We sell access aids from a catalogue to schools, town halls and mobility dealers. Many of their buildings have no lift, so we need a battery-powered tracked platform stair climber that carries a person in their own wheelchair, with one attendant.

1. Payload: 300 kg, chair included.
2. Straight flights up to 35 degrees with risers up to 180 mm, and level landings at both ends. The passenger always leans back, never forward.
3. At least 10 steps a minute, and 300 steps up on one charge at full payload. 24 V, with a track motor of no more than 500 W, to suit our chargers and service stock.
4. If power fails, it stays where it is and the attendant can still bring it off the stairs. One button stops everything.
5. It takes our existing platforms. These plug in from the sides on 20 mm square bars, with front and rear bars 701 mm apart.
6. It holds chairs measuring 406 to 500 mm over the outside of their 22 mm back tubes. The chair must not shift.
7. Handle height adjustable from 1,150 to 1,450 mm.
8. One person sets it up without tools. It ships in our standard carton, 1,150 x 600 x 400 mm, and weighs no more than 70 kg without a platform.
9. Wet shoes and washed floors must not harm it, and it must not mark stairs.
10. We expect to sell 300 a year. Works cost should stay under EUR 2,900 without a platform.
11. We have a general metalworking shop with welding, machining, sheet and tube work, coating and final assembly. Regular suppliers cover castings, forgings, plastics moulding, rubber, gears, heat treatment, plating, upholstery, electronics and catalogue drive parts.

## Design

**What the stairs and the load ask**

1. *Tilt.* A 35 degree flight plus 20 degrees of backward lean asks for 55 degrees between seat and tracks; the load's balance on the stair later raises lean and tilt by 10 each. I place the load 470 mm ahead of the tilt pivot and assume its centre is 750 mm above the floor. That gives 300 x 9.81 x 0.47 = 1,383 N m, or about 1,540 N m with the frame.

2. *Climbing.* With an estimated 80 kg of machine, the pull is 380 x 9.81 x sin 35 = 2.14 kN. On a drive wheel of 47.7 mm pitch radius that is 102 N m before track friction.

**Who holds the lean**

3. *A powered tilt.* A rigid frame leaned by the attendant would be lighter. But 1,383 N m at handles about 1 m above the pivot is some 1.4 kN, which nobody can hold. So the track base stays on the stair, and a tilt frame turns on it with deck, column and chair.

4. *A linear actuator.* A geared pivot would need a 1,540 N m reducer. A 20 kN self-locking actuator has a 92 mm lever at zero tilt, so it needs 16.8 kN. The full tilt takes 98 mm of its 110 mm stroke. It pushes on a 40 x 40 x 4 S355 beam in the base, nearly across the corners: 8.4 kN x 91 mm / 4,500 mm³ = 170 MPa of bending. Each 20 mm pivot pin takes (16.8 - 2.9) / 2 = 7 kN, close to the inner side plate.

**Folding without undoing the actuator**

5. *One axis for two jobs.* A lift-off column would need a plug and a pin undone at each set-up. Instead the actuator's rod pin lies on the column's fold axis at zero tilt, so the column folds over the deck with the actuator attached. The rod eye is slotted 0.5 mm each way to absorb the limit switch's scatter.

6. *Upright lock.* The column's heels stand on 16 mm pins, so the reclined chair's load passes no screw. Two sprung hooks snap over the same pins, and one thumb tab lifts both. A microswitch proves that they are shut.

**Tracks and their drive**

7. *Belts.* Each track is a 45 mm AT10 toothed belt with a lugged, non-marking rubber back. The drive wheels' centres lie 234 mm above the tracks' contact line, so the raised ends meet a 180 mm riser. Acetal guides carry the lower run.

8. *One motor.* Two motors could steer on the stair, but straight flights don't need it and the cost aim rules out a second drive. One 500 W motor turns both wheels through a common shaft.

9. *Two reduction stages.* The worm gearbox may give 53 N m continuously, too little to drive the shaft directly. Worm 50:1 and spur 49:12 make 204:1. The 175 N m rating then asks 175 / (4.08 x 0.98) = 44 N m of the gearbox. The worm's lead angle is 4.6 degrees, low enough to hold by itself. The 2 N m brake adds 2 x 204 = 408 N m at the wheels.

10. *Shaft.* An estimated 3.7 kN a wheel, 42.5 mm outside the bearing's middle, bends the 42CrMo4 shaft with 157 N m, and at the rated torque the gear adds up to 58. Its 24 mm waist beside the gearbox then sees 215 N m / 1,357 mm³ = 158 MPa; the keyed seats are to be checked separately. It runs in two 6205 bearings.

**Carrying platform and chair**

11. *Tubes that are also sockets.* The frame's cross tubes and nose tube are 25 x 25 x 2, and their open ends accept the 20 mm bars. The front bar takes 2,943 x 334.5 / 701 = 1.40 kN. Each side so bends with 702 N x 0.70 m = 490 N m, which 5 mm S700MC hinge plates carry past the thin tubes.

12. *Clamps.* Arms slide out from 404 to 554 mm apart. A peg and a sprung pin close round each back tube, and a hand-screwed rubber pad presses it against the pin. The carrier rides on perforated rails in 21.5 mm steps, set by sprung pins.

**Power, stopping and wiring**

13. *Batteries.* Two 12 V 12 Ah lead blocks give 288 Wh. Lithium would save about 5 kg, but cost decides for lead.

14. *One chain.* Key switch, stop button and hook switch lie in series with the contactor coil. Any of them cuts both drives and drops the brake. Hex sockets behind plugs let the attendant wind worm and actuator by hand.

15. *Leads.* They are tied to base, frame and column, with one slack loop for the tilt and one for the fold.

**Making 300 a year**

- Plates, covers and hood: laser-cut, bent and welded. This needs no press tools. Bends have an inside radius equal to the gauge.
- Frames: sawn square tube, mostly one 25 mm section.
- Pins, axles and idlers: turned.
- Bearing blocks: milled, with both seats bored in one set-up so that the gear centres hold.
- Gears: hobbed and case-hardened. The pinion shaft has a neck where the hob runs out.
- Drive wheels: sawn from AT10 pulley bar.
- Guides: acetal strip, channelled and drilled.
- Battery lid: flame-retardant ABS, bent hot, so that nothing pressed on it bridges the terminals.
- Bought: gear motor, brake, actuator, belts, bearings, castors, controller, contactor, batteries, grips and knobs.

**Assembly and service**

1. Weld the frame's core and ream its fold sleeves and pivot hubs in line, before the towers block the reamer.
2. Fit guides, tensioners and idlers to the coated base.
3. Slide in the drive without its wheels. Screw the bearing blocks snug, press the dowels, torque the screws, then fit the drive wheels.
4. Slip on the tracks, close with the outer plates and tension. To change a worn track, the tilt frame must come off first, because its towers stand outside the outer plates.
5. Fit electrics and batteries, then the lid.
6. Pin on the tilt frame, close the hood, then add the column with actuator, handlebar and clamps. Set the inner limit switch so that the rod pin lies mid-slot.

**Check against the brief**

- *300 kg:* to be tested. The reclined chair's 1,270 N m press each heel on its pin with 1,270 / 2 / 0.061 = 10.4 kN. At that force the hinge plate's ear is estimated at 340 MPa and the edge of the column horn's bolt hole at 360, where S355 yields at 355. Column sides and hinge plates are therefore S700MC: 700 / 360 = 1.9 against yield, with the horn still the weak spot; the welds, and the S355 cheeks and pivot plates that share the force, are to be checked.
- *35 degrees, 180 mm risers:* missed at full payload. At full tilt the load's plumb line falls 498 mm ahead of the pivot, or an estimated 450 with the machine's own mass. The lowest nose under the flat track run can be only 700 - 180 / sin 35 = 386 mm ahead. At 30 degrees it is an estimated 356 mm against 340, so at times the base would rock forward slightly onto the next nose: to be tested. Longer tracks would help, but the carton limits them, so full load must be restricted to flatter flights until trials settle the limit. The controller therefore runs the tracks only at about 30 degrees of lean, or at full tilt on flights steeper than 25. To keep 30 on a 35 degree flight the tilt must reach 65, for which a longer actuator and more room at the hood have to be worked out: the load then falls 161 / cos 35 + 234 x tan 35 = 360 mm ahead. That is only 26 inside the 386 and rests on the assumed centre: to be tested.
- *Level landing:* at 30 degrees of lean the load lies 161 mm ahead of the pivot and the tracks' heel 66. Met for standing; missed for the change of tilt at the top step, which relies on the attendant's balance. A self-locking powered prop, with a hand drive and on the stop chain, must hold up the heel meanwhile; its reach, force and room are to be worked out.
- *10 steps a minute:* met at the motor's nominal speed on flights of 25 degrees or more, with 12 at 30 degrees; to be tested at full load.
- *300 steps:* 671 J a step at an assumed 47% efficiency is 119 Wh of 288. To be tested.
- *24 V, 500 W:* met.
- *Power failure and stop:* holding and stopping are provided for; to be tested. Coming off the stairs by hand is too slow: on a 35 degree flight each step takes 314 / 300 x 204 = 214 turns of the key, against the brake's 2 N m. A brake release and a quicker hand drive are to be worked out.
- *Platforms:* spacing met, 701 mm, and the 21 mm bores take the 20 mm bars. But the lower rear socket lies 25 mm above the front one, and neither locks its bar: the buyer must say whether the platforms allow for both, or sockets and locks have to be added to suit.
- *Chairs:* width met, 404 to 554 mm. Fore and aft a 22 mm tube has 42 mm of room between crossbar and pin, so there only its own weight and the arms' grip would hold it. A hand-screwed rubber pad on each arm therefore presses the tube against its pin. Its 60 mm screw and 5 mm end, less 21.5 for nut and crossbar, reach 43.5 mm: to be tested.
- *Handles:* met, 1,092 to 1,492 mm.
- *Set-up without tools:* met. The headrest, taken off for the carton, goes back on with a knurled thumb screw. Whether one person can raise the column isn't shown: its weight and the lift at the handlebar are to be worked out.
- *Carton:* met only on the drawing. Folded it is about 1,126 x 598 x 398 mm with the headrest off and packed beside a track; left on, it would make 1,170. The castors' 62 mm heads sit 268 mm from the middle: 2 x (268 + 31) = 598. The thumb tab is screwed under its hook's lip, since above it tab and screw would add 4 mm. The 2 mm left in width and height cover neither the welded frame's tolerance nor packing. The buyer must confirm that the carton's sizes are inside ones, and the outriggers, the chair pins with their ball knobs, which reach 2 x 298 = 596 mm, and the folded height have to shrink.
- *70 kg:* missed, at an estimated 80. The actuator's listed 4.2 kg is also light for its force and must be confirmed. Lithium saves only 5 and the prop adds weight: may it exceed 70?
- *Water and marks:* the lid sheds water past the bay's walls and the pan drains; to be tested.
- *Cost:* not costed. The single drive, lead batteries and tool-free sheet and tube work serve it; the prop and the longer actuator add to it.

**What comes next**

1. Work out the 65 degree tilt, the prop and the quicker hand drive; the model that follows has none of them yet.
2. Prove steel, tilt, prop and chair pads at full load: they hold up its release.
3. Cost the whole machine.

design.py (build123d, millimetres) builds the pieces and their assembly, and ends with product, the parts list, where each made piece names the folder of its shop programs. Its other words: bodies: what moves as one, the first standing still; joins: how the copies of a body hold; joints: a tree, each at 0 in the pose drawn; stops: copies that meet at the end of a range; loops: pins that close a linkage; couples: gears, screws, belts and cables; followers: pushed along until they touch; rolls: how it runs on the floor; springs: their two ends; cables: drawn only; order: each copy with the way it comes from, and how far; show: about six seconds of the product at work; along: threaded on before the wire is fixed; carries: the load of its use; yearly: how many are made in a year; spec: the ratings, loads, sizes and flows of such a product; drives: what moves each axis; tools: tool points with their payload; unit: two parts of one bought reducer or screw. Part 1 of 5:

FILE: design.py
"""Tracked platform stair climber for a wheelchair, payload 300 kg, drawn folded.

x runs forward from the tilt pivot, y to the attendant's left, z up. Side outlines are (x, z) pairs.
The column and all that it carries is laid out from the fold axis: u along it, w toward its back.
"""
import math

from build123d import *


# ---------------------------------------------------------------- drawing aids
SIDES = (-1, 1)  # right, left
UP, DOWN = (Align.CENTER, Align.CENTER, Align.MIN), (Align.CENTER, Align.CENTER, Align.MAX)
PITCH = {3: 0.5, 4: 0.7, 5: 0.8, 6: 1, 8: 1.25, 10: 1.5}  # ISO metric coarse
CLEAR = {2: 2.4, 3: 3.4, 4: 4.5, 5: 5.5, 6: 6.6, 8: 9, 10: 10.5}  # ISO 273
CLOSE_M8 = 8.4  # ISO 273 fine
CLINCH_HOLE, STANDOFF_HOLE = {4: 5.4, 5: 6.4}, 4.2  # self-clinching nuts, standoff M3


def sin(a):
    return math.sin(math.radians(a))


def cos(a):
    return math.cos(math.radians(a))


def tan(a):
    return math.tan(math.radians(a))


def heading(v):
    return math.degrees(math.atan2(v.Y, v.X))


def polar(p, length, angle):
    return Vector(p) + Vector(length * cos(angle), length * sin(angle))


def xyz(p, y=0):
    return Vector(Vector(p).X, y, Vector(p).Y)


def frame(origin, z_dir, x_dir):
    return Location(Plane(origin=origin, x_dir=x_dir, z_dir=z_dir))


def side(y):
    """Stands a piece that is drawn in side view up at y; its thickness runs toward -y."""
    return Location(Plane.XZ.offset(-y))


def flat(s, y, t):
    """Stands a flat plate up on side s, with its inner face y from the middle."""
    return side(y + t if s > 0 else -y)


def axial(p, s, y, turn=0):
    """A frame on the cross axis through p, y out from the middle on side s, with z pointing outward."""
    return frame(xyz(p, s * y), (0, s, 0), (cos(turn), 0, sin(turn)))


def inward(p, s, y, turn=0):
    return axial(p, s, y, turn) * Rot(180, 0, 0)


def across(p, half, turn=0):
    """The frame of a cross member through p that reaches half to each side."""
    return axial(p, -1, -half, turn)


def toward(angle):
    return xyz(polar((0, 0), 1, angle))


def pointing(p, y, angle):
    """A frame whose z points along an angle of the side view."""
    return frame(xyz(p, y), toward(angle), (0, 1, 0))


def outline(*corners):
    """A flat face through corners (x, y) or (x, y, radius)."""
    corners = [(*c, 0)[:3] for c in corners]
    face = Face(Wire.make_polygon([c[:2] for c in corners]))
    for x, y, r in corners:
        if r:
            face = face.fillet_2d(r, [face.vertices().sort_by_distance((x, y, 0))[0]])
    return face if face.normal_at().Z > 0 else -face


def corner(p, r):
    return (p.X, p.Y, r)


def runs(circles):
    """A band laid anticlockwise round (centre, radius) circles, behind those whose radius is negative.
    For each circle: centre, radius, the band's heading as it arrives, and the angle that it turns through."""
    leaves = [heading(Vector(d) - Vector(c)) + math.degrees(math.asin((r - q) / (Vector(d) - Vector(c)).length))
              for (c, r), (d, q) in zip(circles, circles[1:] + circles[:1])]
    return [(Vector(c), r, leaves[i - 1], (leaves[i] - leaves[i - 1]) % 360 - (360 if r < 0 else 0)) for i, (c, r) in enumerate(circles)]


def wrap(circles, grow=0):
    """The face inside such a band."""
    arcs = [[polar(c, r + grow, start + turn * k / 2 - 90) for k in range(3)] for c, r, start, turn in runs(circles)]
    edges = []
    for arc, following in zip(arcs, arcs[1:] + arcs[:1]):
        edges += [Edge.make_three_point_arc(*arc), Edge.make_line(arc[2], following[0])]
    return Face(Wire(edges))


def holes(d, *points):
    with Locations(*points):
        Circle(d / 2, mode=Mode.SUBTRACT)


def bore(d, at, way, depth):
    with Locations(Plane(origin=at, z_dir=way)):
        Cylinder(d / 2, depth, align=UP, mode=Mode.SUBTRACT)


def tapped(d, at, way, depth):
    """A blind thread, with the tap drill's hole and point beyond it."""
    core, drilled = (d - PITCH[d]) / 2, depth + 3 * PITCH[d]
    bore(d, at, way, depth)
    with Locations(Plane(origin=at, z_dir=way)):
        Cylinder(core, drilled, align=UP, mode=Mode.SUBTRACT)
    with Locations(Plane(origin=at, z_dir=way).offset(drilled)):
        Cone(core, 0, core / tan(59), align=UP, mode=Mode.SUBTRACT)


def turned(*points, mode=Mode.ADD):
    """Revolves a half section of (diameter, z) points about z."""
    revolve(Plane.XZ * outline(*[(d / 2, z, *r) for d, z, *r in points]), Axis.Z, mode=mode)


def sheet(plane, t, *corners):
    """A flat of a sheet-metal piece."""
    extrude(plane * outline(*corners), amount=t, dir=plane.z_dir)


def fold(plane, a, b, t, angle):
    """A bend (inside radius t) on the edge a-b of a flat that lies to its right; a positive angle folds up.
    Gives the plane of the next flat: x along the edge from a, y away from the bend."""
    a, b, n = plane.from_local_coords(Vector(a)), plane.from_local_coords(Vector(b)), plane.z_dir
    along, centre = (b - a).normalized(), a + n * (2 * t if angle > 0 else -t)
    revolve(Face(Wire.make_polygon([a, b, b + n * t, a + n * t])), Axis(centre, along * math.copysign(1, angle)), abs(angle))
    hinge = Axis((0, 0, 0), along)
    return Plane(origin=centre + (a - centre).rotate(hinge, angle), x_dir=along, z_dir=n.rotate(hinge, angle))


def flange(plane, a, b, t, angle, length, r=0):
    """A bend with a plain flat beyond it."""
    face, width = fold(plane, a, b, t, angle), (Vector(b) - Vector(a)).length
    sheet(face, t, (0, 0), (width, 0), (width, length, r), (0, length, r))
    return face


def pierce(plane, d, *points):
    for p in points:
        bore(d, plane.from_local_coords(Vector(p)) - plane.z_dir * 0.5, plane.z_dir, 4)


def strip(points, t):
    """The section of a bent strip: one face runs through the points, the metal lies to the left of them."""
    points = [Vector(p) for p in points]
    ways = [heading(b - a) for a, b in zip(points, points[1:])]
    near, far = [], []
    for p, before, after in zip(points, ways[:1] + ways, ways + ways[-1:]):
        turn = (after - before + 180) % 360 - 180
        radii = (0, 0) if abs(turn) < 1e-6 else (2 * t, t) if turn > 0 else (t, 2 * t)
        near.append(corner(p, radii[0]))
        far.append(corner(polar(p, t / cos(turn / 2), before + turn / 2 + 90), radii[1]))
    return outline(*near, *far[::-1])


def tube(section, length, start=0, end=0):
    """A length of stock along z from 0; start and end are the mitres, which rise with x."""
    w, h = section.get("w", section.get("d")), section.get("h", section.get("d"))
    with BuildSketch(Plane.XY.offset(-w)) as shape:
        for inset, mode in [(0, Mode.ADD)] + ([(section["wall"], Mode.SUBTRACT)] if "wall" in section else []):
            r = section.get("r", 0) - inset
            if "d" in section:
                Circle(w / 2 - inset, mode=mode)
            elif r >= h / 2 - inset:
                SlotOverall(w - 2 * inset, h - 2 * inset, mode=mode)
            elif r > 0:
                RectangleRounded(w - 2 * inset, h - 2 * inset, r, mode=mode)
            else:
                Rectangle(w - 2 * inset, h - 2 * inset, mode=mode)
    extrude(shape.sketch, amount=length + 2 * w)
    split(bisect_by=Plane(origin=(0, 0, 0), z_dir=(-sin(start), 0, cos(start))), keep=Keep.TOP)
    split(bisect_by=Plane(origin=(0, 0, length), z_dir=(-sin(end), 0, cos(end))), keep=Keep.BOTTOM)


def cut_length(section, length, start=0, end=0):
    with BuildPart() as piece:
        tube(section, length, start, end)
    return piece.part


def box_section(w, h, wall, r=2):
    return {"type": "box", "w": w, "h": h, "wall": wall, "r": r}


# ---------------------------------------------------------------- axes
PIVOT = Vector(0, 258)
FOLD = Vector(95, 306)  # also the actuator's rod pin at zero tilt
DRIVE, REAR_IDLER, FRONT_IDLER, ROLLER = Vector(-101, 258), Vector(0, 90), Vector(757, 90), Vector(60, 180)
TILT_RANGE, DROOP = 55, 1  # the folded column lies one degree nose down
SLOPE = heading(DRIVE - REAR_IDLER)

# ---------------------------------------------------------------- track base
INNER_Y, INNER_T, OUTER_Y, OUTER_T = 105, 2, 163, 2  # widths and gauges
TRACK_Y, TRACK_W = 135, 45
BAY_Y = INNER_Y + INNER_T
SKIN_Y = OUTER_Y + OUTER_T
PLATE_TOP, FLOOR_Z, PLATE_R, NOSE = 163, 40, 39, Vector(761, 90)
TENSION_TRAVEL = 18
# The tracks are AT10 belts (ISO 17396) with a lugged rubber back
BELT_PITCH, BELT_TEETH, WHEEL_TEETH, TOOTH_H, TOOTH_BASE, TOOTH_TIP, CORD = 10, 220, 30, 2.5, 7.3, 5, 0.9
DRIVE_R, IDLER_R = BELT_PITCH * WHEEL_TEETH / math.tau - CORD, 44  # at the foot of the teeth
BELT_T, LUGS, LUG_H, LUG_BASE, LUG_TIP, FIRST_LUG_X = 8, 37, 8, 33, 19, 151
IDLER_D, IDLER_HOLE = 2 * (IDLER_R - TOOTH_H), 16
ROLLER_D, ROLLER_W, ROLLER_HUB, ROLLER_HOLE, ROLLER_HOLES_AT = 90, 32, 44, 20, 32.5
# The roller's rib runs on the belt's smooth back, in a lane between two rows of lugs, so the cords bend evenly round 120 mm, as an AT10 asks of a back idler
RIB_D, RIB_W, LUG_LANE = ROLLER_D + 2 * LUG_H, 12, 14
GUIDE_X, SLOPE_GUIDE, SLOPE_MITRE = (66, 700), (39, 157), 40  # the slope's guide reaches in under both wheels
GUIDE, GUIDE_T, GUIDE_CHANNEL = {"type": "rect", "w": 12, "h": 56}, 8.5, TRACK_W + 1  # its lips keep the track in line
GUIDE_CARRIER = box_section(20, 40, 1.5)
GUIDE_MIDDLE, CARRIER_MIDDLE = TRACK_Y + 1, BAY_Y + GUIDE_CARRIER["h"] / 2
GUIDE_NOSE_R, GUIDE_RAMP, GUIDE_SINK = 24, 45, 13.2
GUIDE_SCREWS, SLOPE_SCREWS = (41, 225, 409, 593), (34, 84)
CARRIER_HOLE, NUT_ACCESS = 6.6, 16  # the guide can grow with heat; a socket reaches the nut inside the tube
HEEL_TIE = Vector(GUIDE_X[0] - GUIDE_CARRIER["w"] / 2, REAR_IDLER.Y - PLATE_R + GUIDE_CARRIER["h"] / 2)  # runs through the inner plates and carries the outer ones
TIE_PLUG_T, TIE_SCREWS = 8, [Vector(0, k * 9) for k in SIDES]
COVER_T, REAR_COVER_T = 1, 1.5
LONG_COVER_SCREWS = [(159 + 275 * k, 127) for k in range(3)]
REAR_COVER_SCREWS = [(-34, 275), (-11, 199), (-69, 172)]
COVER_TOP = 166
PAN_T, BULKHEAD_X, PAN_END_X, PAN_LIP = 1.2, 192, 632, 20
PAN_Z = FLOOR_Z + PAN_T
BELLY_R, PAN_TOP, BELLY_SCREW, KEEL = 51, 88, 100, 215  # the belly falls away from the tracks, so a stair's nose meets only rubber
LID_Z, LID_T, LID_CROWN, LID_HALF = 116, 2, 152, 54  # its crown stands between the deck's rails
LID_LIP, SEAL, SEAL_GAP = 10, (6, 3), 2  # the lid's wings are gutters, sealed to the inner plates by foam that is squeezed by a third
LID_X = (BULKHEAD_X - PAN_T - PAN_LIP, PAN_END_X + 3)
DRAIN_D, DRAINS = 8, [(x, s * 96) for x in (BULKHEAD_X - 10, BULKHEAD_X + 8, PAN_END_X - 8) for s in SIDES]  # in the low corners of both bays, on the level and on stairs
LID_SCREW = (78, 11)  # from the middle, and behind each wall
LID_WASHER = (5.3, 10, 0.5)  # wave washers DIN 137, drawn flat, keep the screws tight as the plastic creeps
LID_SCREWS = [(x - LID_SCREW[1], s * LID_SCREW[0]) for x in (BULKHEAD_X - PAN_T, PAN_END_X) for s in SIDES]
LOOM_HOLE, LOOM_AT = 20, (88, 90)  # grommet in the bulkhead
BATTERY, POLE_AT, POLE_H, TERMINAL_L = (151, 98, 95), (61.5, 30), 3, 21.8  # 12 V 12 Ah block with M5 terminals
FOAM, FOAM_GAP = (25, 90, 6), 4  # squeezed by a third, it takes up the blocks' scatter
BATTERY_X = [BULKHEAD_X + FOAM_GAP + (k + 0.5) * BATTERY[0] for k in range(2)]
BATTERY_STOP_X = BULKHEAD_X + 2 * (FOAM_GAP + BATTERY[0])
STRAP_H, STRAP_T, STRAP_FOOT = BATTERY[2] + FOAM_GAP, 1.2, 64
CONTROLLER_AT, CONTACTOR_AT, RELAY_BOARD_AT = (549, -42), (609, -8), (560, 60)
BREAKER_AT, BREAKER_BUSH = (-70, 92), 12  # in the end wall, where a hand resets it with the deck down
CONTROLLER_FEET, CONTACTOR_FEET = [(0, k * 48) for k in SIDES], [(0, k * 16) for k in SIDES]
UNIT_SCREWS = [(at[0] + x, at[1] + y) for at, feet in ((CONTROLLER_AT, CONTROLLER_FEET), (CONTACTOR_AT, CONTACTOR_FEET)) for x, y in feet]
BOARD_T, STANDOFF_L = 1.6, 8
TIE_BASE, BUNDLE_D, LOOM_D, LEAD_D = 4, 15, 7, 3
RELAY_BOARD, DISPLAY_BOARD, BOARD_INSET = (104, 72), (90, 54), 4.5
DISPLAY_PLUGS = {"lead": (39, 8), "throttle": (-39, 4), "tilt": (39, -9), "screen": (0, 20.5)}
PLUGS = {"supply": (44, 12), "actuator": (-44, 16), "loom": (-45, -11), "control": (45, -12), "contactor": (32, -30), "controller": (-13, -30), "laser": (-32, -30)}
BUFFER_Y, BUFFER_D, BUFFER_H, DECK_STOP_H = 78.5, 20, 10, 8
FRONT_TIE = Vector(667, 128.5)
TIE_TUBE = {"type": "tube", "d": 25, "wall": 2}
BEAM, POST_TUBE = box_section(40, 40, 3, 4), box_section(40, 40, 4, 6)
LUG_T, LUG_Y, LUG_RISE, PIN_D, PIN_HOLE = 8, 9.5, 42, 15.95, 16.2
PIN_GRIP, EYE_W = 2 * (LUG_Y + LUG_T), 2 * LUG_Y - 1
TENSION_LUG_X, TENSION_LUG_T, TENSION_TENON = 672, 8, (119, 126)  # the tenon carries the outer plate, under the long cover
YOKE_T, YOKE_REACH, YOKE_H, YOKE_PAD = 3, 50, 28, (48, 24, 10)  # the pad spreads the screw's 7 kN to both legs
TENSION_SCREW_L = 45
THREAD_BLOCK = (15, 16, 6)  # gives an M5 screw its thread on a thin tube
AXLE_L, AXLE_D, AXLE_THREAD, AXLE_TAP, END_TAP = OUTER_Y - BAY_Y, 17, 10, 18, 21
AXLE_GROOVE, PINION_GROOVE = (16.2, 1.1), (23.9, 1.3)  # circlips DIN 471 17 x 1 and 25 x 1.2
IDLER_BEARING, DRIVE_BEARING, PINION_BEARING = (17, 35, 10), (25, 52, 15), (20, 42, 12)  # 6003, 6205, 6004
PIVOT_D, PIVOT_SPIGOT, PIVOT_BUSH, FOLD_BUSH = 20, 14, (20, 23, 16.5, 30), (16, 18, 12, 24)
PIVOT_HEAD, PIVOT_HEAD_L = {"type": "hex", "af": 24}, 6

# Track drive: 500 W at 3000 rpm, worm 50:1, spur 49:12, so 14.7 rpm, 73 mm/s and 12 steps a minute at 30 degrees
MOTOR_RPM, WORM_RATIO, MODULE, GEAR_TEETH, PINION_TEETH, BACKLASH = 3000, 50, 2, 49, 12, 0.1
PROFILE_SHIFT, TIP_TRIM = 0.5, 0.2  # the pinion's teeth are shifted outward and the gear's inward; both blanks are turned under size at the tips
WORM_MODULE, WORM_D, GEARBOX_RATING = 1.6, 20, 53  # one start, self-locking; the rating is its lasting output in N m
WORM_WHEEL_D = WORM_MODULE * WORM_RATIO
CENTRES, GEAR_LINE, MOTOR_LINE, WORM_CENTRES = MODULE * (GEAR_TEETH + PINION_TEETH) / 2, -55, -42, (WORM_D + WORM_WHEEL_D) / 2
PINION = polar(DRIVE, CENTRES, GEAR_LINE)
BLOCK_Y, SEAT_ROOM = 85, 2.5  # behind each bearing: a support ring on the right, a wave washer on the left, which gives as the drive goes in between the plates
BLOCK_T = INNER_Y - BLOCK_Y
BLOCK_SCREWS, BLOCK_DOWELS, BLOCK_DOWEL_D = [(22, -33), (88, -14), (88, 14), (22, 33)], [(36, -27), (36, 27)], 5
BLOCK_SCREWS_AT, BLOCK_DOWELS_AT = ([polar(polar(DRIVE, a, GEAR_LINE), b, GEAR_LINE + 90) for a, b in spots] for spots in (BLOCK_SCREWS, BLOCK_DOWELS))
SHAFT_D, SHAFT_END, SHAFT_BODY, SPACER_D, KEY, KEY_SEAT, KEY_TOP = 25, 150, 30, 32, (8, 7), 8.5, 15.8  # keys DIN 6885 A
SHAFT_WAIST, WAIST_HALF = 24, 29  # the gearbox's housing reaches into it
WAIST_R = (SHAFT_BODY - SHAFT_WAIST) / 2
SPACER_L = TRACK_Y - TRACK_W / 2 - BLOCK_Y - DRIVE_BEARING[2]
GEAR_W, GEAR_L, GEAR_HUB, WHEEL_KEY, GEAR_KEY, LONG_KEY, WHEEL_KEY_Y = 28, 42, 38, 32, 40, 50, 131
GEAR_Y, GEAR_COLLAR_D, GEAR_COLLAR_L = -BLOCK_Y, 31, 2  # its collar bears on the bearing's inner ring
SHAFT_KEYS = [(-WHEEL_KEY_Y, WHEEL_KEY), (WHEEL_KEY_Y, WHEEL_KEY), (GEAR_Y + GEAR_L / 2, GEAR_KEY)]  # two keys at each, half a turn apart: 100 MPa at the rated torque
GEAR_HOLE, WHEEL_HOLE, WHEEL_RECESS = 16, 16, 80
GEARBOX_HALF, HOLLOW_HALF = 40, 42
# The ends of the pinion's teeth stop the right bearing and the gearbox. The hob runs out in a neck just under their root, inside the mouth of the hollow shaft
PINION_SHOULDER, PINION_NECK, PINION_NECK_R, HOB_RUN_OUT = 26, 20.5, 2, 16
PINION_Y = (-BLOCK_Y, PINION_NECK_R - HOLLOW_HALF)
GEARBOX_SEAT_Y = PINION_Y[1] + HOB_RUN_OUT
PINION_KEY_Y = (GEARBOX_SEAT_Y + HOLLOW_HALF) / 2
MOTOR_D, MOTOR_FROM, MOTOR_TO, BRAKE_L, BRAKE_PCD, TORQUE_PCD, TORQUE_T = 90, 65, 215, 32, 66, 72, 3
TORQUE_AT = Vector(107, -15)
WORM_END, PLUG_HOLE = -45, 20  # without power, a hex key through a plugged hole winds the worm against the brake's drag


def on_slope(along, out):
    return polar(polar(REAR_IDLER, along, SLOPE), out, SLOPE + 90)


def on_belly(down, out=0):
    return polar(polar(DRIVE, down, GEAR_LINE), BELLY_R + out, GEAR_LINE - 90)


def in_drive(along, up):
    return polar(polar(PINION, along, MOTOR_LINE), up, MOTOR_LINE + 90)


REAR_TIE = in_drive(TORQUE_AT.X, TORQUE_AT.Y)
POST = polar(FOLD, -LUG_RISE - BEAM["h"] / 2, MOTOR_LINE + 90)
POST_ALONG, POST_UP = ((POST - PINION).dot(polar((0, 0), 1, MOTOR_LINE + a)) for a in (0, 90))
GUARD_T, GUARD_LAP, GUSSET_T, GUSSET = 1, 10, 2, 54  # these shut the gears in under the hood
HOOD_T, HOOD_APEX, HOOD_RIDGE, HOOD_WING, HOOD_HALF, HOOD_LIP, HOOD_SCREW_Y = 1, Vector(-71, 358), 46, 45, 104, 26, 30
HOOD_BACK = [HOOD_APEX, Vector(-111, 342), Vector(-135, 319), Vector(-152, 293)]
HOOD_SCREW_UP, JOINT_GAP, OPTION_Y = 15, 0.1, 33  # four screws in the hood's back blank the fixing points of options

# ---------------------------------------------------------------- tilt frame
SQUARE = box_section(25, 25, 2)
BAR, CAP_T = SQUARE["w"], 2
TOWER_Y = 184.5  # middle of the side frames
TOWER_IN, TOWER_OUT = TOWER_Y - BAR / 2, TOWER_Y + BAR / 2
REAR_POST_X, FRONT_POST_X, REAR_POST_Z, BRACE_ANGLE = 44.5, 110.5, (96, 247), 57
CROSS_X, CROSS_Z, TOP_TUBE_Z, OUTRIGGER_Z = FRONT_POST_X + BAR, (186.5, 211.5), 341.5, 115.5
CASTER_Y, DIAGONAL_Y = 268, 258
CASTER_WHEEL, CASTER_TRAIL = 80, 39
CASTER_H = OUTRIGGER_Z - BAR / 2
SMALL_WHEEL, SMALL_WHEEL_D, SMALL_FORK_T = Vector(24, 33), 56, 3  # 5 mm off the floor: they catch a backward tip, and leave the castors free to steer
FRONT_WHEEL, FRONT_WHEEL_D, FRONT_FORK_Y, FRONT_FORK_T = Vector(720, 50), 100, 18, 3
DECK_HALF, DECK_END, DECK_T, PANEL_T, PANEL_KNEE = 91, 849, 1.5, 1, 298
DECK_Z, RAIL_Z = CROSS_Z[0] - BAR / 2, CROSS_Z[0] - BAR
PANEL_X, SILL_Z = CROSS_X + BAR / 2, CROSS_Z[1] + BAR / 2
HINGE_T, PIVOT_HUB, FOLD_HUB, FOLD_SHIM = 5, (30, 51), (30, 15.5), (16, 22, 1)  # shims DIN 988 are picked to leave the fold 0.2 of end play
PIVOT_PLATE_Y, PIVOT_PLATE_T = 113, 4  # close to the inner plate, which so takes five sixths of the pivot's load
RIDGE, PIVOT_EYE = [Vector(10, 290.5), Vector(98, 347)], 19  # the pivot plate's top edge, and its eye, which the track's lugs pass
RAIL_WEB, EAR_R, EAR_DEPTH, EAR_STRAP = [(200, 124), (500, 162)], 12, 17.5, (60, 4)
EAR_KNEE, EAR_ROOT_R, EAR_TOP_R = 64, 45, 60  # the ear carries the reclined chair, so it widens into the hinge plate in long curves
HINGE_OUT = DECK_HALF + HINGE_T
ROOT_BACK, ROOT_TIE, ROOT_R = Vector(72, 200), 8, 30  # the hinge plate's root takes 540 N m: its back just clears the actuator's post, and a tie runs in front of the cross tubes
FOLD_BORE, FOLD_SLEEVE_L = FOLD_BUSH[0], PIVOT_PLATE_Y + PIVOT_PLATE_T + 2 - DECK_HALF  # through both plates
COLUMN_HUB_Y = DECK_HALF - FOLD_SHIM[2] - (FOLD_BUSH[1] - FOLD_BUSH[0]) / 2 - FOLD_HUB[1]
FOLD_GRIP = DECK_HALF + FOLD_SLEEVE_L - COLUMN_HUB_Y
SOCKET_KNOB_Y, SADDLE_T, SADDLE_TOP, KNOB_TIP = 156, 12, 30, 13.3
LASER_AT, LASER_Y, LASER_LEAN = Vector(823, 131), 68, 50
TAB_T, CASTER_BOSS, BOSS_HOLE = 5, 14, 14.25

# ---------------------------------------------------------------- column, as (u, w)
COLUMN = Pos(xyz(FOLD)) * Rot(0, DROOP, 0)
COLUMN_HALF, COLUMN_T, COLUMN_FOOT, COVER_FOOT, COLUMN_SEAM, COLUMN_BACK, BACK_HALF = 85, 3, 60, 72, 15, 54, 45
GUIDE_W, GUIDE_TOP, FRONT_T, BACK_T = -60.5, 715, 1, 1
GUIDE_Y, COLUMN_IN = COLUMN_HALF - BAR / 2, COLUMN_HALF - COLUMN_T
COLUMN_FRONT = GUIDE_W - BAR / 2
TOP_U, TOP_LEAN, TOP_T, TOP_SCREW = 653, 12, 2, (71, -25)
STOP_BUTTON_AT, KEY_SWITCH_AT, GAUGE_AT, GAUGE, LEAD_AT, PANEL_HOLE = (-45, 12), (0, 6), (0, 36), (40, 14), (40, -22), 16.2
CHEEK_T, CHEEK_BOLTS, TAIL = 4, [Vector(97, 4.5), Vector(89.5, -32.5)], Vector(29, 71.5)
HORN_ROOT, HORN_ROOT_R = 86, 50  # behind the cheek, the horn runs out into the column's side in a long curve
CATCH_REACH, CATCH_LINE, CATCH_D, HEEL_SEAT = 30, 200, 16, 3  # the reclined chair's 1,270 N m press each heel on its pin with 10.4 kN
LATCH_T, LATCH_PLAY, LATCH_OPEN, LATCH_DOWEL, LATCH_BACK, LATCH_LIP = 4, 1, 35, 19, 12, 10
LATCH_Y = COLUMN_IN - LATCH_PLAY  # the hooks' outer faces
LATCH_BAR, LATCH_BAR_AT = {"type": "round", "d": 8}, Vector(4, -30)  # ties the hooks, so that one hand lifts both
LATCH_BUSH_HEAD, LATCH_JOURNAL, LATCH_SPIGOT = {"type": "hex", "af": 19}, 14, 12
LATCH_SPRING_D, LATCH_SPRING_WIRE, LATCH_SPRING_COILS, LATCH_SPRING_FREE = 11, 1, 12, 31  # 8 N with the hooks shut, 21 N open
LATCH_SPRING_Y, SPRING_ANCHOR, SPRING_TAB = 64, Vector(66, 4), (10, 2)
LATCH_SPRING_RUN = SPRING_ANCHOR - TAIL - LATCH_BAR_AT
LATCH_SPRING_L = LATCH_SPRING_RUN.length - (LATCH_BAR["d"] + SPRING_TAB[0]) / 2
THUMB_TAB, THUMB_SCREW_U = (42, 18, 2), -36
# A subminiature microswitch, 20 x 10, lies inside the right horn
SWITCH_AT, SWITCH_TURN, SWITCH, SWITCH_FOOT, SWITCH_HOLES = Vector(47.5, 28), 204, (19.8, 10.2, 6.4), 2.9, [(k * 4.75, 0) for k in SIDES]
SWITCH_HINGE, SWITCH_LEVER, SWITCH_PLUNGER_X, SWITCH_PRESSED, SWITCH_FREE = (-8.6, 7.6), (16, 0.3, 3.6), -2.5, 3.6, 12.5
SWITCH_TAB, SWITCH_TABS_X = (0.5, 6.4, 3.2), (-8, 0.8, 8)
SWITCH_SCREWS = [polar(SWITCH_AT, x, SWITCH_TURN) for x, _ in SWITCH_HOLES]
HEEL = polar(TAIL, CATCH_REACH, CATCH_LINE)  # where the catch pin lies when the column stands
CATCH = FOLD + Vector(-HEEL.Y, HEEL.X)
LOOP_BOLTS, LOOP_T, LOOP_ROOT, LOOP_LEAN, LOOP_RISE, LOOP_BEND = [Vector(570, -5), Vector(589, -32)], 3, Vector(653, 39), 50, 70, 40
LOOP_TUBE = {"type": "tube", "d": 20, "wall": 1.5}
JACK_AT, SIDE_SLOT = Vector(538, -12.5), Vector(556, -23)
# Tilt drive: 300 kg, seated 470 ahead of the pivot, and the frame ask 1,540 N m, which is 16.8 kN on the shortest lever, at zero tilt; 55 degrees take 98 mm
ACTUATOR_L, ACTUATOR_STROKE, ACTUATOR_LEAN, ACTUATOR_FORCE, ACTUATOR_SPEED, LOAD_X = 300, 110, -3.5, 20000, 4, 470
# At home, on the inner limit switch, the rod's pin lies in the middle of a slotted eye. Folding swings the actuator through the tilt pivot's dead centre: the switch is set there, and the slot
# takes up its scatter. The slot is short, because the base hangs on it while the machine rolls on its wheels, and the tracks must then stay off the floor
EYE_FLOAT, TILT_STROKE = 0.5, 98
HAND_DRIVE = (12, 46)  # across and along the actuator: without power, a hex key through a plugged hole in the column's cover winds it
ACTUATOR_TOP = polar((0, 0), ACTUATOR_L, ACTUATOR_LEAN)
TILT_LEVER = (FOLD - PIVOT).cross(polar((0, 0), 1, 90 + ACTUATOR_LEAN)).Z
COLUMN_BEAM = ACTUATOR_TOP + Vector(LUG_RISE + BEAM["w"] / 2, 0)
RAIL, RAIL_Y, RAIL_U, RAIL_HOLE, RAIL_HOLES, RAIL_PITCH, RAIL_FIRST = {"type": "tube", "d": 25, "wall": 2}, 101, (197, 681), 10, 18, 21.5, 252
BRACKET_T, STRAP_GUIDE_T, PLUG_L, HANDLE_KNOB_U = 3, 2, 14, 701

# ---------------------------------------------------------------- chair clamps
SLEEVE, SLEEVE_U = box_section(30, 30, 2), (356, 483)
SLEEVE_OUT = RAIL_Y + SLEEVE["w"] / 2
PLUNGER = Vector(RAIL_FIRST + 6 * RAIL_PITCH, GUIDE_W)
BARREL_D, BARREL_BORE, BARREL_END, PLUNGER_D, COLLAR_L, STUD_L, BALL_THREAD = 18, 14, 4, 9.6, 4, 11, 12
RAIL_BARREL_L, CHAIR_BARREL_L = 44, 58
# The rail's barrel is open at its outer end, and a cap under the ball knob shuts it: pin and spring go in after welding and coating, and come out with the carrier in place
BARREL_THREAD, BARREL_PITCH, BARREL_CAP_T, BARREL_CAP_L, BARREL_CAP_RELIEF = 15, 1, 3, 14, (13.5, 2.5)  # M15x1, whose tap drill is the barrel's bore
BARREL_CAP_SLOT, BARREL_TAP = (3, 1.5), BARREL_CAP_L + 3 * BARREL_PITCH  # width and depth, for a forked driver
RAIL_TUBE_L, RAIL_BARREL_END = RAIL_BARREL_L - BARREL_CAP_T, BARREL_CAP_T + BARREL_CAP_L
RAIL_PIN, CATCH_PIN = (8, 8), (38, 32)  # nose and travel: shut, the chair's pin reaches 10 mm past a 22 mm tube that lies against the arm; pulled, it is flush with the arm
TOMMY_HOLE, TOMMY_AT = 3, RAIL_BARREL_L - RAIL_PIN[1] / 2  # it comes out of the cap when the pin is pulled
SPRING_D, SPRING_WIRE, RAIL_SPRING, CHAIR_SPRING = 13.4, 1, (8, 33), (10, 60)  # coils and free length: 7 to 12 N and 5 to 22 N
RAIL_SPRING_L, CHAIR_SPRING_L = RAIL_BARREL_L - RAIL_BARREL_END - COLLAR_L, CHAIR_BARREL_L - BARREL_END - COLLAR_L
CARRIER_T, CLAMP, CATCH_AT = 4, Vector(527, -109), Vector(513, -187)
OVAL, SOCKET = box_section(30, 15, 2, 7.5), box_section(35, 20, 2, 10)
# The arms are pushed against the outside of the chair's back tubes and clamped there, 404 to 554 mm apart: a 16 inch chair measures 406. Each peg shuts the inner side
OVAL_Y, PEG_Y, PEG_D, PEG_L, ARM_T, CLAMP_TRAVEL, CLAMP_KNOB_Y = (10, 208), 169, 18, 68, 6, 75, 136
PEG_HOLE, PEG_SHANK, PEG_TAP = 10.8, 27.5, 16
# A rubber cap on a hand screw presses a 22 mm tube against the chair's pin: the tube's back then lies 41.6 mm from the bar, and the cap reaches 43.5
CHAIR_STUD, CHAIR_PAD_D, CHAIR_PAD_END, CHAIR_PAD_LAP, CHAIR_PAD_Y, WELD_NUT_H = 60, 16, 5, 12, 191, 6.5
CHAIR_PAD_TURN = 360 * (CHAIR_STUD - CHAIR_PAD_LAP - WELD_NUT_H - OVAL["h"]) / PITCH[8]  # until the cap meets the bar
REST, REST_U, BUFFER_U = box_section(20, 20, 2), (517, 592), 572  # takes a backrest's stem, and lies on the deck when folded
BUFFER_BOSS, BUFFER_BOSS_L, BUFFER_STUD, DECK_STOP_STUD = {"type": "round", "d": BUFFER_D}, 11.5, 10, 18  # the buffer's stud ends in a boss outside the tube, whose bore stays clear
BELT_LOOP_U, BELT_LOOP_D, BELT_LOOP_H, BELT_LOOP_R, BELT_LOOP_W = (405, 471), 5, 20, 8, -56
STOP_HEAD, BAR_PLUG_T = 8.5, 12  # M5 cap head, which ends the slides

# ---------------------------------------------------------------- handlebar
LEG, LEG_U, HANDLE_RANGE = box_section(20, 20, 2), (240, 818.5), (-45, 355)
LEG_STOP_U = LEG_U[0] + THREAD_BLOCK[1] / 2
LEG_SLOT = (LEG_STOP_U + sum(HANDLE_RANGE) / 2 - COLUMN_FOOT, HANDLE_RANGE[1] - HANDLE_RANGE[0] + STOP_HEAD, 10)  # middle, length, width
HANDLE_BAR, HANDLE_HALF, HANDLE_U, NECK_U = box_section(25, 25, 1.2), 92, 831, 775  # the grip tubes slide into its 22.6 mm bore with 0.6 of play
GRIP_TUBE, GRIP_ROOT, GRIP_CORNER, GRIP_BEND, GRIP_SWEEP, GRIP_REACH = {"type": "tube", "d": 22, "wall": 2}, 52, 110, 35, 44, 176
GRIP_U = HANDLE_U - (HANDLE_BAR["w"] - GRIP_TUBE["d"]) / 2 + HANDLE_BAR["wall"]  # for welding they are laid on its lower wall
POD_AT, POD_L, GRIP_L = 20, 36, 122
HEAD = COLUMN * frame((HANDLE_U + BAR / 2, 0, 0), (1, 0, 0), (0, 1, 0))
HEAD_PLAN, HEAD_H, HEAD_BASE_T, HEAD_T = [(88, -73), (88, -42), (52, -8)], 24, 2, 1
SCREEN, SCREEN_WINDOW, SCREEN_AT, HEAD_SCREW, HEAD_LEAD_AT = (70, 50, 4), (58, 44), (0, -41), (-58, 13), (60, -35)
NECK_BOLT, NECK_T, NECK_LUG_T = Vector(782, -91), 6, 8
PAD_AT, PAD_LEAN, PAD_L, PAD_W, PAD_T, PAD_CURVE = Vector(835, -130), 17, 162, 220, 34, 1300
PAD = COLUMN * frame(xyz(PAD_AT), (-sin(PAD_LEAN), 0, cos(PAD_LEAN)), (cos(PAD_LEAN), 0, sin(PAD_LEAN)))
PAD_BAR, PAD_BAR_X, PAD_FOOT_T, PAD_SCREW_Y = (24, 124), -14, 3, 50
PAD_BACK, PAD_SEAM, FABRIC_T = 14, (124, 158, 36), 1
PAD_BOARD, TEE_NUT = (116, 150, 8), (17, 1.2, 6.5, 8)  # flange, its thickness, barrel, height
PAD_BOARD_Z = PAD_BACK - FABRIC_T - PAD_BOARD[2]


def column_top(w):
    """How far the column reaches at depth w: its top panel leans."""
    return TOP_U + (COLUMN_BACK - w) * tan(TOP_LEAN)


TOP = COLUMN * frame((column_top(0), 0, 0), (cos(TOP_LEAN), 0, sin(TOP_LEAN)), (0, 1, 0))

# ---------------------------------------------------------------- the track's path, at the foot of its inner teeth
GUIDE_OUT = PLATE_R + GUIDE_T + TOOTH_H - GUIDE_NOSE_R
TRACK_PATH = [(REAR_IDLER, IDLER_R), *[((x, REAR_IDLER.Y - GUIDE_OUT), GUIDE_NOSE_R) for x in GUIDE_X], (FRONT_IDLER, IDLER_R),
              (ROLLER, -RIB_D / 2 - BELT_T), (DRIVE, DRIVE_R), *[(on_slope(s, GUIDE_OUT), GUIDE_NOSE_R) for s in SLOPE_GUIDE[::-1]]]


def track_legs():
    """Arcs and straights in turn: centre, radius, heading, turn, length along the cord."""
    legs, arcs = [], runs(TRACK_PATH)
    for (c, r, start, turn), (d, q, _, _) in zip(arcs, arcs[1:] + arcs[:1]):
        legs.append((c, r, start, turn, math.radians(turn) * (r + CORD)))
        legs.append((c, r, start + turn, 0, (polar(d, q, start + turn - 90) - polar(c, r, start + turn - 90)).length))
    return legs


TRACK_LEGS = track_legs()
TRACK_L = sum(leg[4] for leg in TRACK_LEGS)
TOOTH_PITCH = TRACK_L / BELT_TEETH
FIRST_LUG = sum(leg[4] for leg in TRACK_LEGS[:3]) + FIRST_LUG_X - GUIDE_X[0]


def on_track(s, out):
    s %= TRACK_L
    for c, r, start, turn, length in TRACK_LEGS:
        if s <= length:
            return polar(polar(c, r + out, start + turn * s / length - 90), 0 if turn else s, start)
        s -= length


WRAP_MIDDLE = sum(leg[4] for leg in TRACK_LEGS[:10]) + TRACK_LEGS[10][4] / 2
DRIVE_TURN = heading(on_track(FIRST_LUG + round((WRAP_MIDDLE - FIRST_LUG) / TOOTH_PITCH) * TOOTH_PITCH, 0) - DRIVE)
PINION_TURN = GEAR_LINE + 180 + ((GEAR_LINE - DRIVE_TURN) * GEAR_TEETH + 180) / PINION_TEETH


# ================================================================ track base
PAN_LINE = [on_belly(PAN_TOP), on_belly(KEEL), Vector(HEEL_TIE.X, FLOOR_Z)]


def belly_at(x):
    return on_belly((x - on_belly(0).X) / cos(GEAR_LINE))


def make_inner_plate():
    rear = HOOD_BACK[-1].X
    with BuildPart() as plate:
        with BuildSketch():
            add(outline(*[corner(p, 2 * PAN_T) for p in PAN_LINE[1:]], (GUIDE_X[1], FLOOR_Z, 30), (798, 54, 36), (798, 105, 18), (768, PLATE_TOP, 5), (112, PLATE_TOP, 15), (93, 268, 15),
                        (60, 294, 15), (-33, 294, 10), (-66, 318, 10), (-122, 322, 5), (rear, 294), corner(belly_at(rear), 30)))
            with Locations(polar(DRIVE, 50, MOTOR_LINE + 180)):  # the drive shaft drops in here
                SlotCenterToCenter(100, SPACER_D + 2, rotation=MOTOR_LINE, mode=Mode.SUBTRACT)
            holes(CLEAR[6], *BLOCK_SCREWS_AT)
            holes(BLOCK_DOWEL_D, *BLOCK_DOWELS_AT)
            holes(PIVOT_D + 0.2, PIVOT)
            holes(CLEAR[AXLE_THREAD], REAR_IDLER, ROLLER)
            holes(6, POST, REAR_TIE, FRONT_TIE)  # vents of the cross tubes
            with Locations(HEEL_TIE):
                RectangleRounded(GUIDE_CARRIER["w"] + 0.4, GUIDE_CARRIER["h"] + 0.4, GUIDE_CARRIER["r"], mode=Mode.SUBTRACT)
            with Locations(FRONT_IDLER):
                SlotCenterToCenter(TENSION_TRAVEL, CLEAR[AXLE_THREAD], mode=Mode.SUBTRACT)
            with Locations((TENSION_LUG_X - 18, 93)):  # spanner window of the tensioner
                RectangleRounded(34, 40, 6, mode=Mode.SUBTRACT)
        extrude(amount=INNER_T)
    return plate.part


def make_outer_plate():
    with BuildPart() as plate:
        with BuildSketch():
            add(wrap([(REAR_IDLER, PLATE_R), (NOSE, PLATE_R), ((760, PLATE_TOP - 8), 8), ((125, PLATE_TOP + 15), -15), ((6, 261), 28), ((-40, 279), 10),
                      (on_slope(130, PLATE_R - 10), 10)]))
            holes(PIVOT_SPIGOT + 0.2, PIVOT)
            holes(CLEAR[AXLE_THREAD], REAR_IDLER, ROLLER)
            holes(CLINCH_HOLE[5], *LONG_COVER_SCREWS, *REAR_COVER_SCREWS)
            holes(CLOSE_M8, *[HEEL_TIE + p for p in TIE_SCREWS])
            with Locations((TENSION_LUG_X + TENSION_LUG_T / 2, sum(TENSION_TENON) / 2)):
                Rectangle(TENSION_LUG_T + 2, TENSION_TENON[1] - TENSION_TENON[0] + 0.6, mode=Mode.SUBTRACT)
            with Locations(FRONT_IDLER):
                SlotCenterToCenter(TENSION_TRAVEL, CLEAR[AXLE_THREAD], mode=Mode.SUBTRACT)
        extrude(amount=OUTER_T)
    return plate.part


def make_long_cover_right():
    edge = COVER_TOP - 2 * COVER_T
    with BuildPart() as cover:
        sheet(Plane.XY, COVER_T, (126, edge), (770, edge), (776, 146, 3), (722, 118, 10), (140, 118, 12), (126, 132, 12))
        flange(Plane.XY, (126, edge), (770, edge), COVER_T, -90, SKIN_Y - INNER_Y - COVER_T, 2)
        pierce(Plane.XY, CLEAR[5], *LONG_COVER_SCREWS)
    return cover.part


def make_long_cover_left():
    return mirror(make_long_cover_right(), about=Plane.XY)


def make_rear_cover_right():
    ridge = [Vector(-156, 296.5), Vector(-121, 323.5), Vector(-65, 319.5), Vector(-33, 295.5)]
    with BuildPart() as cover:
        sheet(Plane.XY, REAR_COVER_T, *ridge, (2, 231, 3), (-2, 193, 6), (-53, 161, 20), (-91, 158, 4), (-104, 168), (-116, 198, 5), (-149, 228, 45), (-146, 279, 20))
        for a, b in zip(ridge, ridge[1:]):
            flange(Plane.XY, polar(a, 1, heading(b - a)), polar(b, -1, heading(b - a)), REAR_COVER_T, -90, SKIN_Y - BAY_Y - REAR_COVER_T - 0.5, 2)
        pierce(Plane.XY, CLEAR[5], *REAR_COVER_SCREWS)
    return cover.part


def make_rear_cover_left():
    return mirror(make_rear_cover_right(), about=Plane.XY)


def hood_rear(depth):
    """Where the hood's back lies, along its top panel, at that depth below it."""
    spots = [((p - HOOD_APEX).dot(polar((0, 0), 1, MOTOR_LINE)), (HOOD_APEX - p).dot(polar((0, 0), 1, MOTOR_LINE + 90))) for p in HOOD_BACK]
    (a0, d0), (a1, d1) = next(pair for pair in zip(spots, spots[1:]) if depth <= pair[1][1])
    return a0 + (a1 - a0) * (depth - d0) / (d1 - d0)


HOOD_END = (POST - HOOD_APEX).dot(polar((0, 0), 1, MOTOR_LINE)) - BEAM["w"] / 2 - THREAD_BLOCK[2]
HOOD_KNEE = (HOOD_APEX - HOOD_BACK[1]).dot(polar((0, 0), 1, MOTOR_LINE + 90))
HOOD = frame(xyz(HOOD_APEX), toward(MOTOR_LINE + 90), toward(MOTOR_LINE))
HOOD_REAR = pointing(HOOD_APEX, 0, heading(HOOD_BACK[1] - HOOD_APEX) - 90)


def on_hood_back(k, y):
    """Outside, in the middle of the facet that begins at corner k."""
    out = heading(HOOD_BACK[k + 1] - HOOD_BACK[k]) - 90
    return pointing(polar((HOOD_BACK[k] + HOOD_BACK[k + 1]) / 2, HOOD_T, out), y, out)

HOOD_PLUG, OPTION_POINTS = on_hood_back(1, 0), [on_hood_back(k, s * OPTION_Y) for k in (1, 2) for s in SIDES]


def make_hood():
    t, end = HOOD_T, HOOD_END - 2 * HOOD_T
    top, drop = Plane.XY.offset(-t), 2 * t * (1 - cos(HOOD_WING))
    wing = (HOOD_HALF - HOOD_RIDGE - 2 * t * sin(HOOD_WING)) / cos(HOOD_WING)
    rear = [(hood_rear(drop + v * sin(HOOD_WING)) + JOINT_GAP, v) for v in (0, (HOOD_KNEE - drop) / sin(HOOD_WING), wing)]
    start, span = JOINT_GAP, end - 3 - JOINT_GAP
    with BuildPart() as hood:
        sheet(top, t, (start, -HOOD_RIDGE), (end, -HOOD_RIDGE), (end, HOOD_RIDGE), (start, HOOD_RIDGE))
        left = fold(top, (start, HOOD_RIDGE), (start + span, HOOD_RIDGE), t, -HOOD_WING)
        sheet(left, t, (0, 0), (span, 0), (span, wing, 3), *[(a - start, v) for a, v in rear[:0:-1]])
        right = fold(top, (start + span, -HOOD_RIDGE), (start, -HOOD_RIDGE), t, -HOOD_WING)
        sheet(right, t, (span, 0), (0, 0), (0, wing, 3), *[(span - a + start, v) for a, v in rear[:0:-1]])
        lip = flange(top, (end, HOOD_RIDGE - 3), (end, 3 - HOOD_RIDGE), t, 90, HOOD_LIP - 2 * t, 4)
        pierce(lip, CLEAR[5], *[(HOOD_RIDGE - 3 + s * HOOD_SCREW_Y, HOOD_SCREW_UP - t) for s in SIDES])
    return hood.part


def make_hood_back():
    line = [*HOOD_BACK, belly_at(HOOD_BACK[-1].X), on_belly(BELLY_SCREW + 10)]
    ways = [heading(b - a) for a, b in zip(line, line[1:])]
    turns = [0, *[(b - a) % 360 for a, b in zip(ways, ways[1:])], 0]
    flats = [(b - a).length - HOOD_T * (tan(p / 2) + tan(q / 2)) for a, b, p, q in zip(line, line[1:], turns, turns[1:])]
    knee = HOOD_RIDGE + 1 + HOOD_KNEE / tan(HOOD_WING)
    face = Plane.XY
    with BuildPart() as back:
        sheet(face, HOOD_T, (-HOOD_RIDGE - 1, 0), (HOOD_RIDGE + 1, 0), (knee, flats[0]), (-knee, flats[0]))
        face = fold(face, (-knee, flats[0]), (knee, flats[0]), HOOD_T, -turns[1])
        face = Plane(origin=face.from_local_coords((knee, 0)), x_dir=face.x_dir, z_dir=face.z_dir)
        flare = (HOOD_HALF - knee) * tan(HOOD_WING)
        sheet(face, HOOD_T, (-knee, 0), (knee, 0), (HOOD_HALF, flare), (HOOD_HALF, flats[1]), (-HOOD_HALF, flats[1]), (-HOOD_HALF, flare))
        pierce(face, PLUG_HOLE, (0, flats[1] / 2))
        left = -HOOD_HALF
        for k in range(2, len(flats)):
            face = flange(face, (left, flats[k - 1]), (left + 2 * HOOD_HALF, flats[k - 1]), HOOD_T, -turns[k], flats[k])
            left = 0
        pierce(face, CLEAR[5], *[(HOOD_HALF + s * HOOD_SCREW_Y, flats[-1] - 10) for s in SIDES])
        for place in OPTION_POINTS:
            pierce(Plane(HOOD_REAR.inverse() * place * Pos(0, 0, -HOOD_T)), CLINCH_HOLE[4], (0, 0))
    return back.part


def make_floor_pan():
    with BuildPart() as pan:
        with BuildSketch(Plane.XZ):
            add(strip([*PAN_LINE, (PAN_END_X + 4, FLOOR_Z)], PAN_T))
        extrude(amount=INNER_Y, both=True)
        for s in SIDES:
            bore(CLINCH_HOLE[5], xyz(on_belly(BELLY_SCREW, 1), s * HOOD_SCREW_Y), toward(GEAR_LINE + 90), 4)
        pierce(Plane.XY.offset(FLOOR_Z), CLINCH_HOLE[5], *[(x, s * STRAP_FOOT) for x in BATTERY_X for s in SIDES])
        pierce(Plane.XY.offset(FLOOR_Z), CLEAR[4], *UNIT_SCREWS)
        pierce(Plane.XY.offset(FLOOR_Z), STANDOFF_HOLE, *board_holes(RELAY_BOARD, RELAY_BOARD_AT))
        pierce(Plane.XY.offset(FLOOR_Z), DRAIN_D, *DRAINS)
    return pan.part


def bay_wall(hole, *points):
    """Closes an end of the battery bay, up to the lid's crown; the lid is screwed to its two lips."""
    edge, half, crown, lip = LID_Z - 2 * PAN_T, LID_HALF - 0.5, LID_CROWN - 0.5, (LID_HALF + 2 * LID_T, INNER_Y - 2)
    with BuildPart() as wall:
        right = [(INNER_Y, PAN_Z), (INNER_Y, edge), (half, edge), (half, crown, 3)]
        sheet(Plane.XY, PAN_T, *right, *[(-x, *rest) for x, *rest in right[::-1]])
        for s in SIDES:
            start, end = sorted(s * y for y in lip)
            shelf = flange(Plane.XY, (start, edge), (end, edge), PAN_T, -90, PAN_LIP - PAN_T, 3)
            pierce(shelf, CLINCH_HOLE[5], (s * LID_SCREW[0] - start, LID_SCREW[1] - PAN_T))
        pierce(Plane.XY, hole, *points)
    return wall.part


def make_bulkhead():
    return bay_wall(LOOM_HOLE, *[(s * LOOM_AT[0], LOOM_AT[1]) for s in SIDES])


def make_end_wall():
    return bay_wall(BREAKER_BUSH + 0.3, BREAKER_AT)


def make_battery_stop():
    with BuildPart() as stop:
        with BuildSketch(Plane.XZ):
            add(strip([(0, FOAM[0] + 4), (0, 0), (8, 0)], PAN_T))
        extrude(amount=BATTERY[1] / 2, both=True)
    return stop.part


def make_battery_lid():
    """Of plastic, so that nothing pressed on it can bridge the terminals. Water runs off its ends, beyond the bay's walls."""
    half = [(INNER_Y - SEAL_GAP, LID_Z + LID_LIP), (INNER_Y - SEAL_GAP, LID_Z), (LID_HALF, LID_Z), (LID_HALF, LID_CROWN)]
    with BuildPart() as lid:
        with BuildSketch(Plane.YZ.offset(LID_X[0])):
            add(strip([*[(-y, z) for y, z in half], *half[::-1]], LID_T))
        extrude(amount=LID_X[1] - LID_X[0])
        pierce(Plane.XY.offset(LID_Z), CLEAR[6], *LID_SCREWS)
    return lid.part


def make_battery_strap():
    half, high, foot = BATTERY[1] / 2 + 1.5, STRAP_H, STRAP_FOOT + 9
    with BuildPart() as strap:
        with BuildSketch(Plane.YZ):
            add(strip([(-foot, 0), (-half, 0), (-half, high), (half, high), (half, 0), (foot, 0)], STRAP_T))
        extrude(amount=FOAM[0] / 2, both=True)
        pierce(Plane.XY, CLEAR[5], (0, -STRAP_FOOT), (0, STRAP_FOOT))
    return strap.part


def board_holes(size, at=(0, 0)):
    return [(at[0] + a * (size[0] / 2 - BOARD_INSET), at[1] + b * (size[1] / 2 - BOARD_INSET)) for a in SIDES for b in SIDES]


def bare_board(size):
    with BuildPart() as board:
        with BuildSketch():
            Rectangle(*size)
            holes(3.2, *board_holes(size))
        extrude(amount=BOARD_T)
    return board.part


def make_relay_board():
    return bare_board(RELAY_BOARD)


def make_post_beam():
    return cut_length(POST_TUBE, 2 * INNER_Y)


def make_thread_block():
    with BuildPart() as block:
        with BuildSketch():
            Rectangle(*THREAD_BLOCK[:2])
            holes(5, (0, 0))
        extrude(amount=THREAD_BLOCK[2])
    return block.part


GUARD_ALONG, GUARD_TOP = POST_ALONG + BEAM["w"] / 2, POST_UP - BEAM["h"] / 2 + GUARD_LAP


def make_gear_guard():
    """Stands across the motor; the torque arm passes through the slot."""
    outward = polar((0, 0), 1, GEAR_LINE - 90)
    low = (on_belly(0, -PAN_T - 1) - in_drive(GUARD_ALONG, 0)).dot(outward) / polar((0, 0), 1, MOTOR_LINE + 90).dot(outward)
    with BuildPart() as guard:
        with BuildSketch():
            add(outline((-INNER_Y, low), (INNER_Y, low), (INNER_Y, GUARD_TOP), (-INNER_Y, GUARD_TOP)))
            holes(MOTOR_D + 6, (0, WORM_CENTRES))
            with Locations((GEARBOX_HALF + TORQUE_T / 2, 0)):
                RectangleRounded(TORQUE_T + 5, 90, 2, mode=Mode.SUBTRACT)
        extrude(amount=GUARD_T)
    return guard.part


def make_gusset():
    with BuildPart() as gusset:
        with BuildSketch():
            add(outline((0, 0), (-GUSSET, 0), (-GUSSET, -GUARD_LAP), (-4, -GUARD_LAP - GUSSET), (0, -GUARD_LAP - GUSSET)))
        extrude(amount=GUSSET_T / 2, both=True)
    return gusset.part


def make_actuator_lug():
    half = BEAM["w"] / 2 - 2
    with BuildPart() as lug:
        with BuildSketch():
            Circle(half - 1)
            Polygon((-LUG_RISE, -half), (0, 1 - half), (0, half - 1), (-LUG_RISE, half), align=None)
            holes(PIN_HOLE, (0, 0))
        extrude(amount=LUG_T)
    return lug.part


def make_rear_tie():
    return cut_length(TIE_TUBE, 2 * INNER_Y)


def make_heel_tie():
    return cut_length(GUIDE_CARRIER, 2 * OUTER_Y)


def make_tie_plug():
    with BuildPart() as plug:
        with BuildSketch():
            RectangleRounded(*[GUIDE_CARRIER[size] - 2 * GUIDE_CARRIER["wall"] - 0.1 for size in "wh"], 1)
            holes(8, *TIE_SCREWS)
        extrude(amount=TIE_PLUG_T)
    return plug.part


def make_front_tie():
    with BuildPart() as tie:
        tube(SQUARE, 2 * INNER_Y)
        for s in SIDES:
            bore(CLEAR[6], (0, 0, INNER_Y + s * BUFFER_Y), (0, 1, 0), BAR)
            bore(NUT_ACCESS, (0, 0, INNER_Y + s * BUFFER_Y), (0, -1, 0), BAR)
    return tie.part


def guide_carrier(length, screws, mitre=0):
    with BuildPart() as carrier:
        tube(GUIDE_CARRIER, length, -mitre, mitre)
        for z in screws:
            bore(CARRIER_HOLE, (0, 0, z), (1, 0, 0), GUIDE_CARRIER["w"])
            bore(NUT_ACCESS, (0, 0, z), (-1, 0, 0), GUIDE_CARRIER["w"])
    return carrier.part


def guide_strip(length, screws):
    """The track's teeth slide in a channel that is open toward +x; its ends are ramped."""
    half, lip = GUIDE["w"] / 2, GUIDE["w"] - GUIDE_T
    under, over = GUIDE_T * tan(GUIDE_RAMP), lip * tan(GUIDE_RAMP)
    with BuildPart() as guide:
        with BuildSketch(Plane.XZ):
            Polygon((-half, -under), (half, over), (half, length - over), (-half, length + under), align=None)
        extrude(amount=GUIDE["h"] / 2, both=True)
        with Locations((half, GUIDE_MIDDLE - TRACK_Y, 0)):
            Box(2 * lip, GUIDE_CHANNEL, length, align=UP, mode=Mode.SUBTRACT)
        with Locations(*[Plane(origin=(half - lip, GUIDE_MIDDLE - CARRIER_MIDDLE, z), z_dir=(1, 0, 0)) for z in screws]):
            CounterSinkHole(CLEAR[5] / 2, GUIDE_SINK / 2, counter_sink_angle=90)
    return guide.part


def make_guide_carrier():
    return guide_carrier(GUIDE_X[1] - GUIDE_X[0], GUIDE_SCREWS)


def make_slope_carrier():
    return guide_carrier(SLOPE_GUIDE[1] - SLOPE_GUIDE[0], SLOPE_SCREWS, SLOPE_MITRE)


def make_track_guide():
    return guide_strip(GUIDE_X[1] - GUIDE_X[0], GUIDE_SCREWS)


def make_slope_guide():
    return guide_strip(SLOPE_GUIDE[1] - SLOPE_GUIDE[0], SLOPE_SCREWS)


def make_tension_lug():
    low, reach, tip = GUIDE_CARRIER["w"] - PLATE_R, TRACK_Y - BAY_Y, SKIN_Y - TRACK_Y - 0.2
    under, top = (z - FRONT_IDLER.Y for z in TENSION_TENON)
    with BuildPart() as lug:
        with BuildSketch():
            add(outline((-reach, low), (11, low), (reach, under - 8), (reach, under), (tip, under), (tip, top), (14, top, 4), (-reach, 14)))
            holes(8, (0, 0))
        extrude(amount=TENSION_LUG_T)
    return lug.part


def make_tension_yoke():
    half = AXLE_L / 2 - 0.5
    with BuildPart() as yoke:
        with BuildSketch():
            add(strip([(0, half), (-YOKE_REACH, half), (-YOKE_REACH, -half), (0, -half)], YOKE_T))
        extrude(amount=YOKE_H / 2, both=True)
        bore(AXLE_D, (0, -half, 0), (0, 1, 0), 2 * half)
    return yoke.part


def make_yoke_pad():
    with BuildPart() as pad:
        with BuildSketch():
            RectangleRounded(*YOKE_PAD[:2], 2)
        extrude(amount=YOKE_PAD[2])
    return pad.part


def make_wheel_axle():
    seat, collar, (groove, slot) = TRACK_W / 2 - IDLER_BEARING[2], 21, AXLE_GROOVE
    with BuildPart() as axle:
        half = [(AXLE_D - 1, AXLE_L / 2), (AXLE_D, AXLE_L / 2 - 0.5), (AXLE_D, TRACK_W / 2 + slot), (groove, TRACK_W / 2 + slot), (groove, TRACK_W / 2), (AXLE_D, TRACK_W / 2),
                (AXLE_D, seat), (collar, seat)]
        core = [(AXLE_THREAD - PITCH[AXLE_THREAD], AXLE_L / 2 - AXLE_TAP), (AXLE_THREAD, AXLE_L / 2 - AXLE_TAP), (AXLE_THREAD, AXLE_L / 2)]
        turned(*core, *half, *[(d, -z) for d, z in (core + half)[::-1]])
    return axle.part


def track_wheel(rim, hole, holes_at):
    """Runs on two bearings, and is drilled to lighten it; rim: the corners of its half section from the face outward."""
    seat, half = IDLER_BEARING[1], TRACK_W / 2
    face = [(29, half - IDLER_BEARING[2]), (seat, half - IDLER_BEARING[2]), (seat, half - 0.5), (seat + 1, half), *rim]
    with BuildPart() as wheel:
        turned(*face, *[(dia, -z) for dia, z in face[::-1]])
        with PolarLocations(holes_at, 8, start_angle=22.5):
            Hole(hole / 2)
    return wheel.part


def make_idler():
    return track_wheel([(IDLER_D - 2, TRACK_W / 2), (IDLER_D, TRACK_W / 2 - 1)], IDLER_HOLE, (IDLER_D + IDLER_BEARING[1]) / 4)
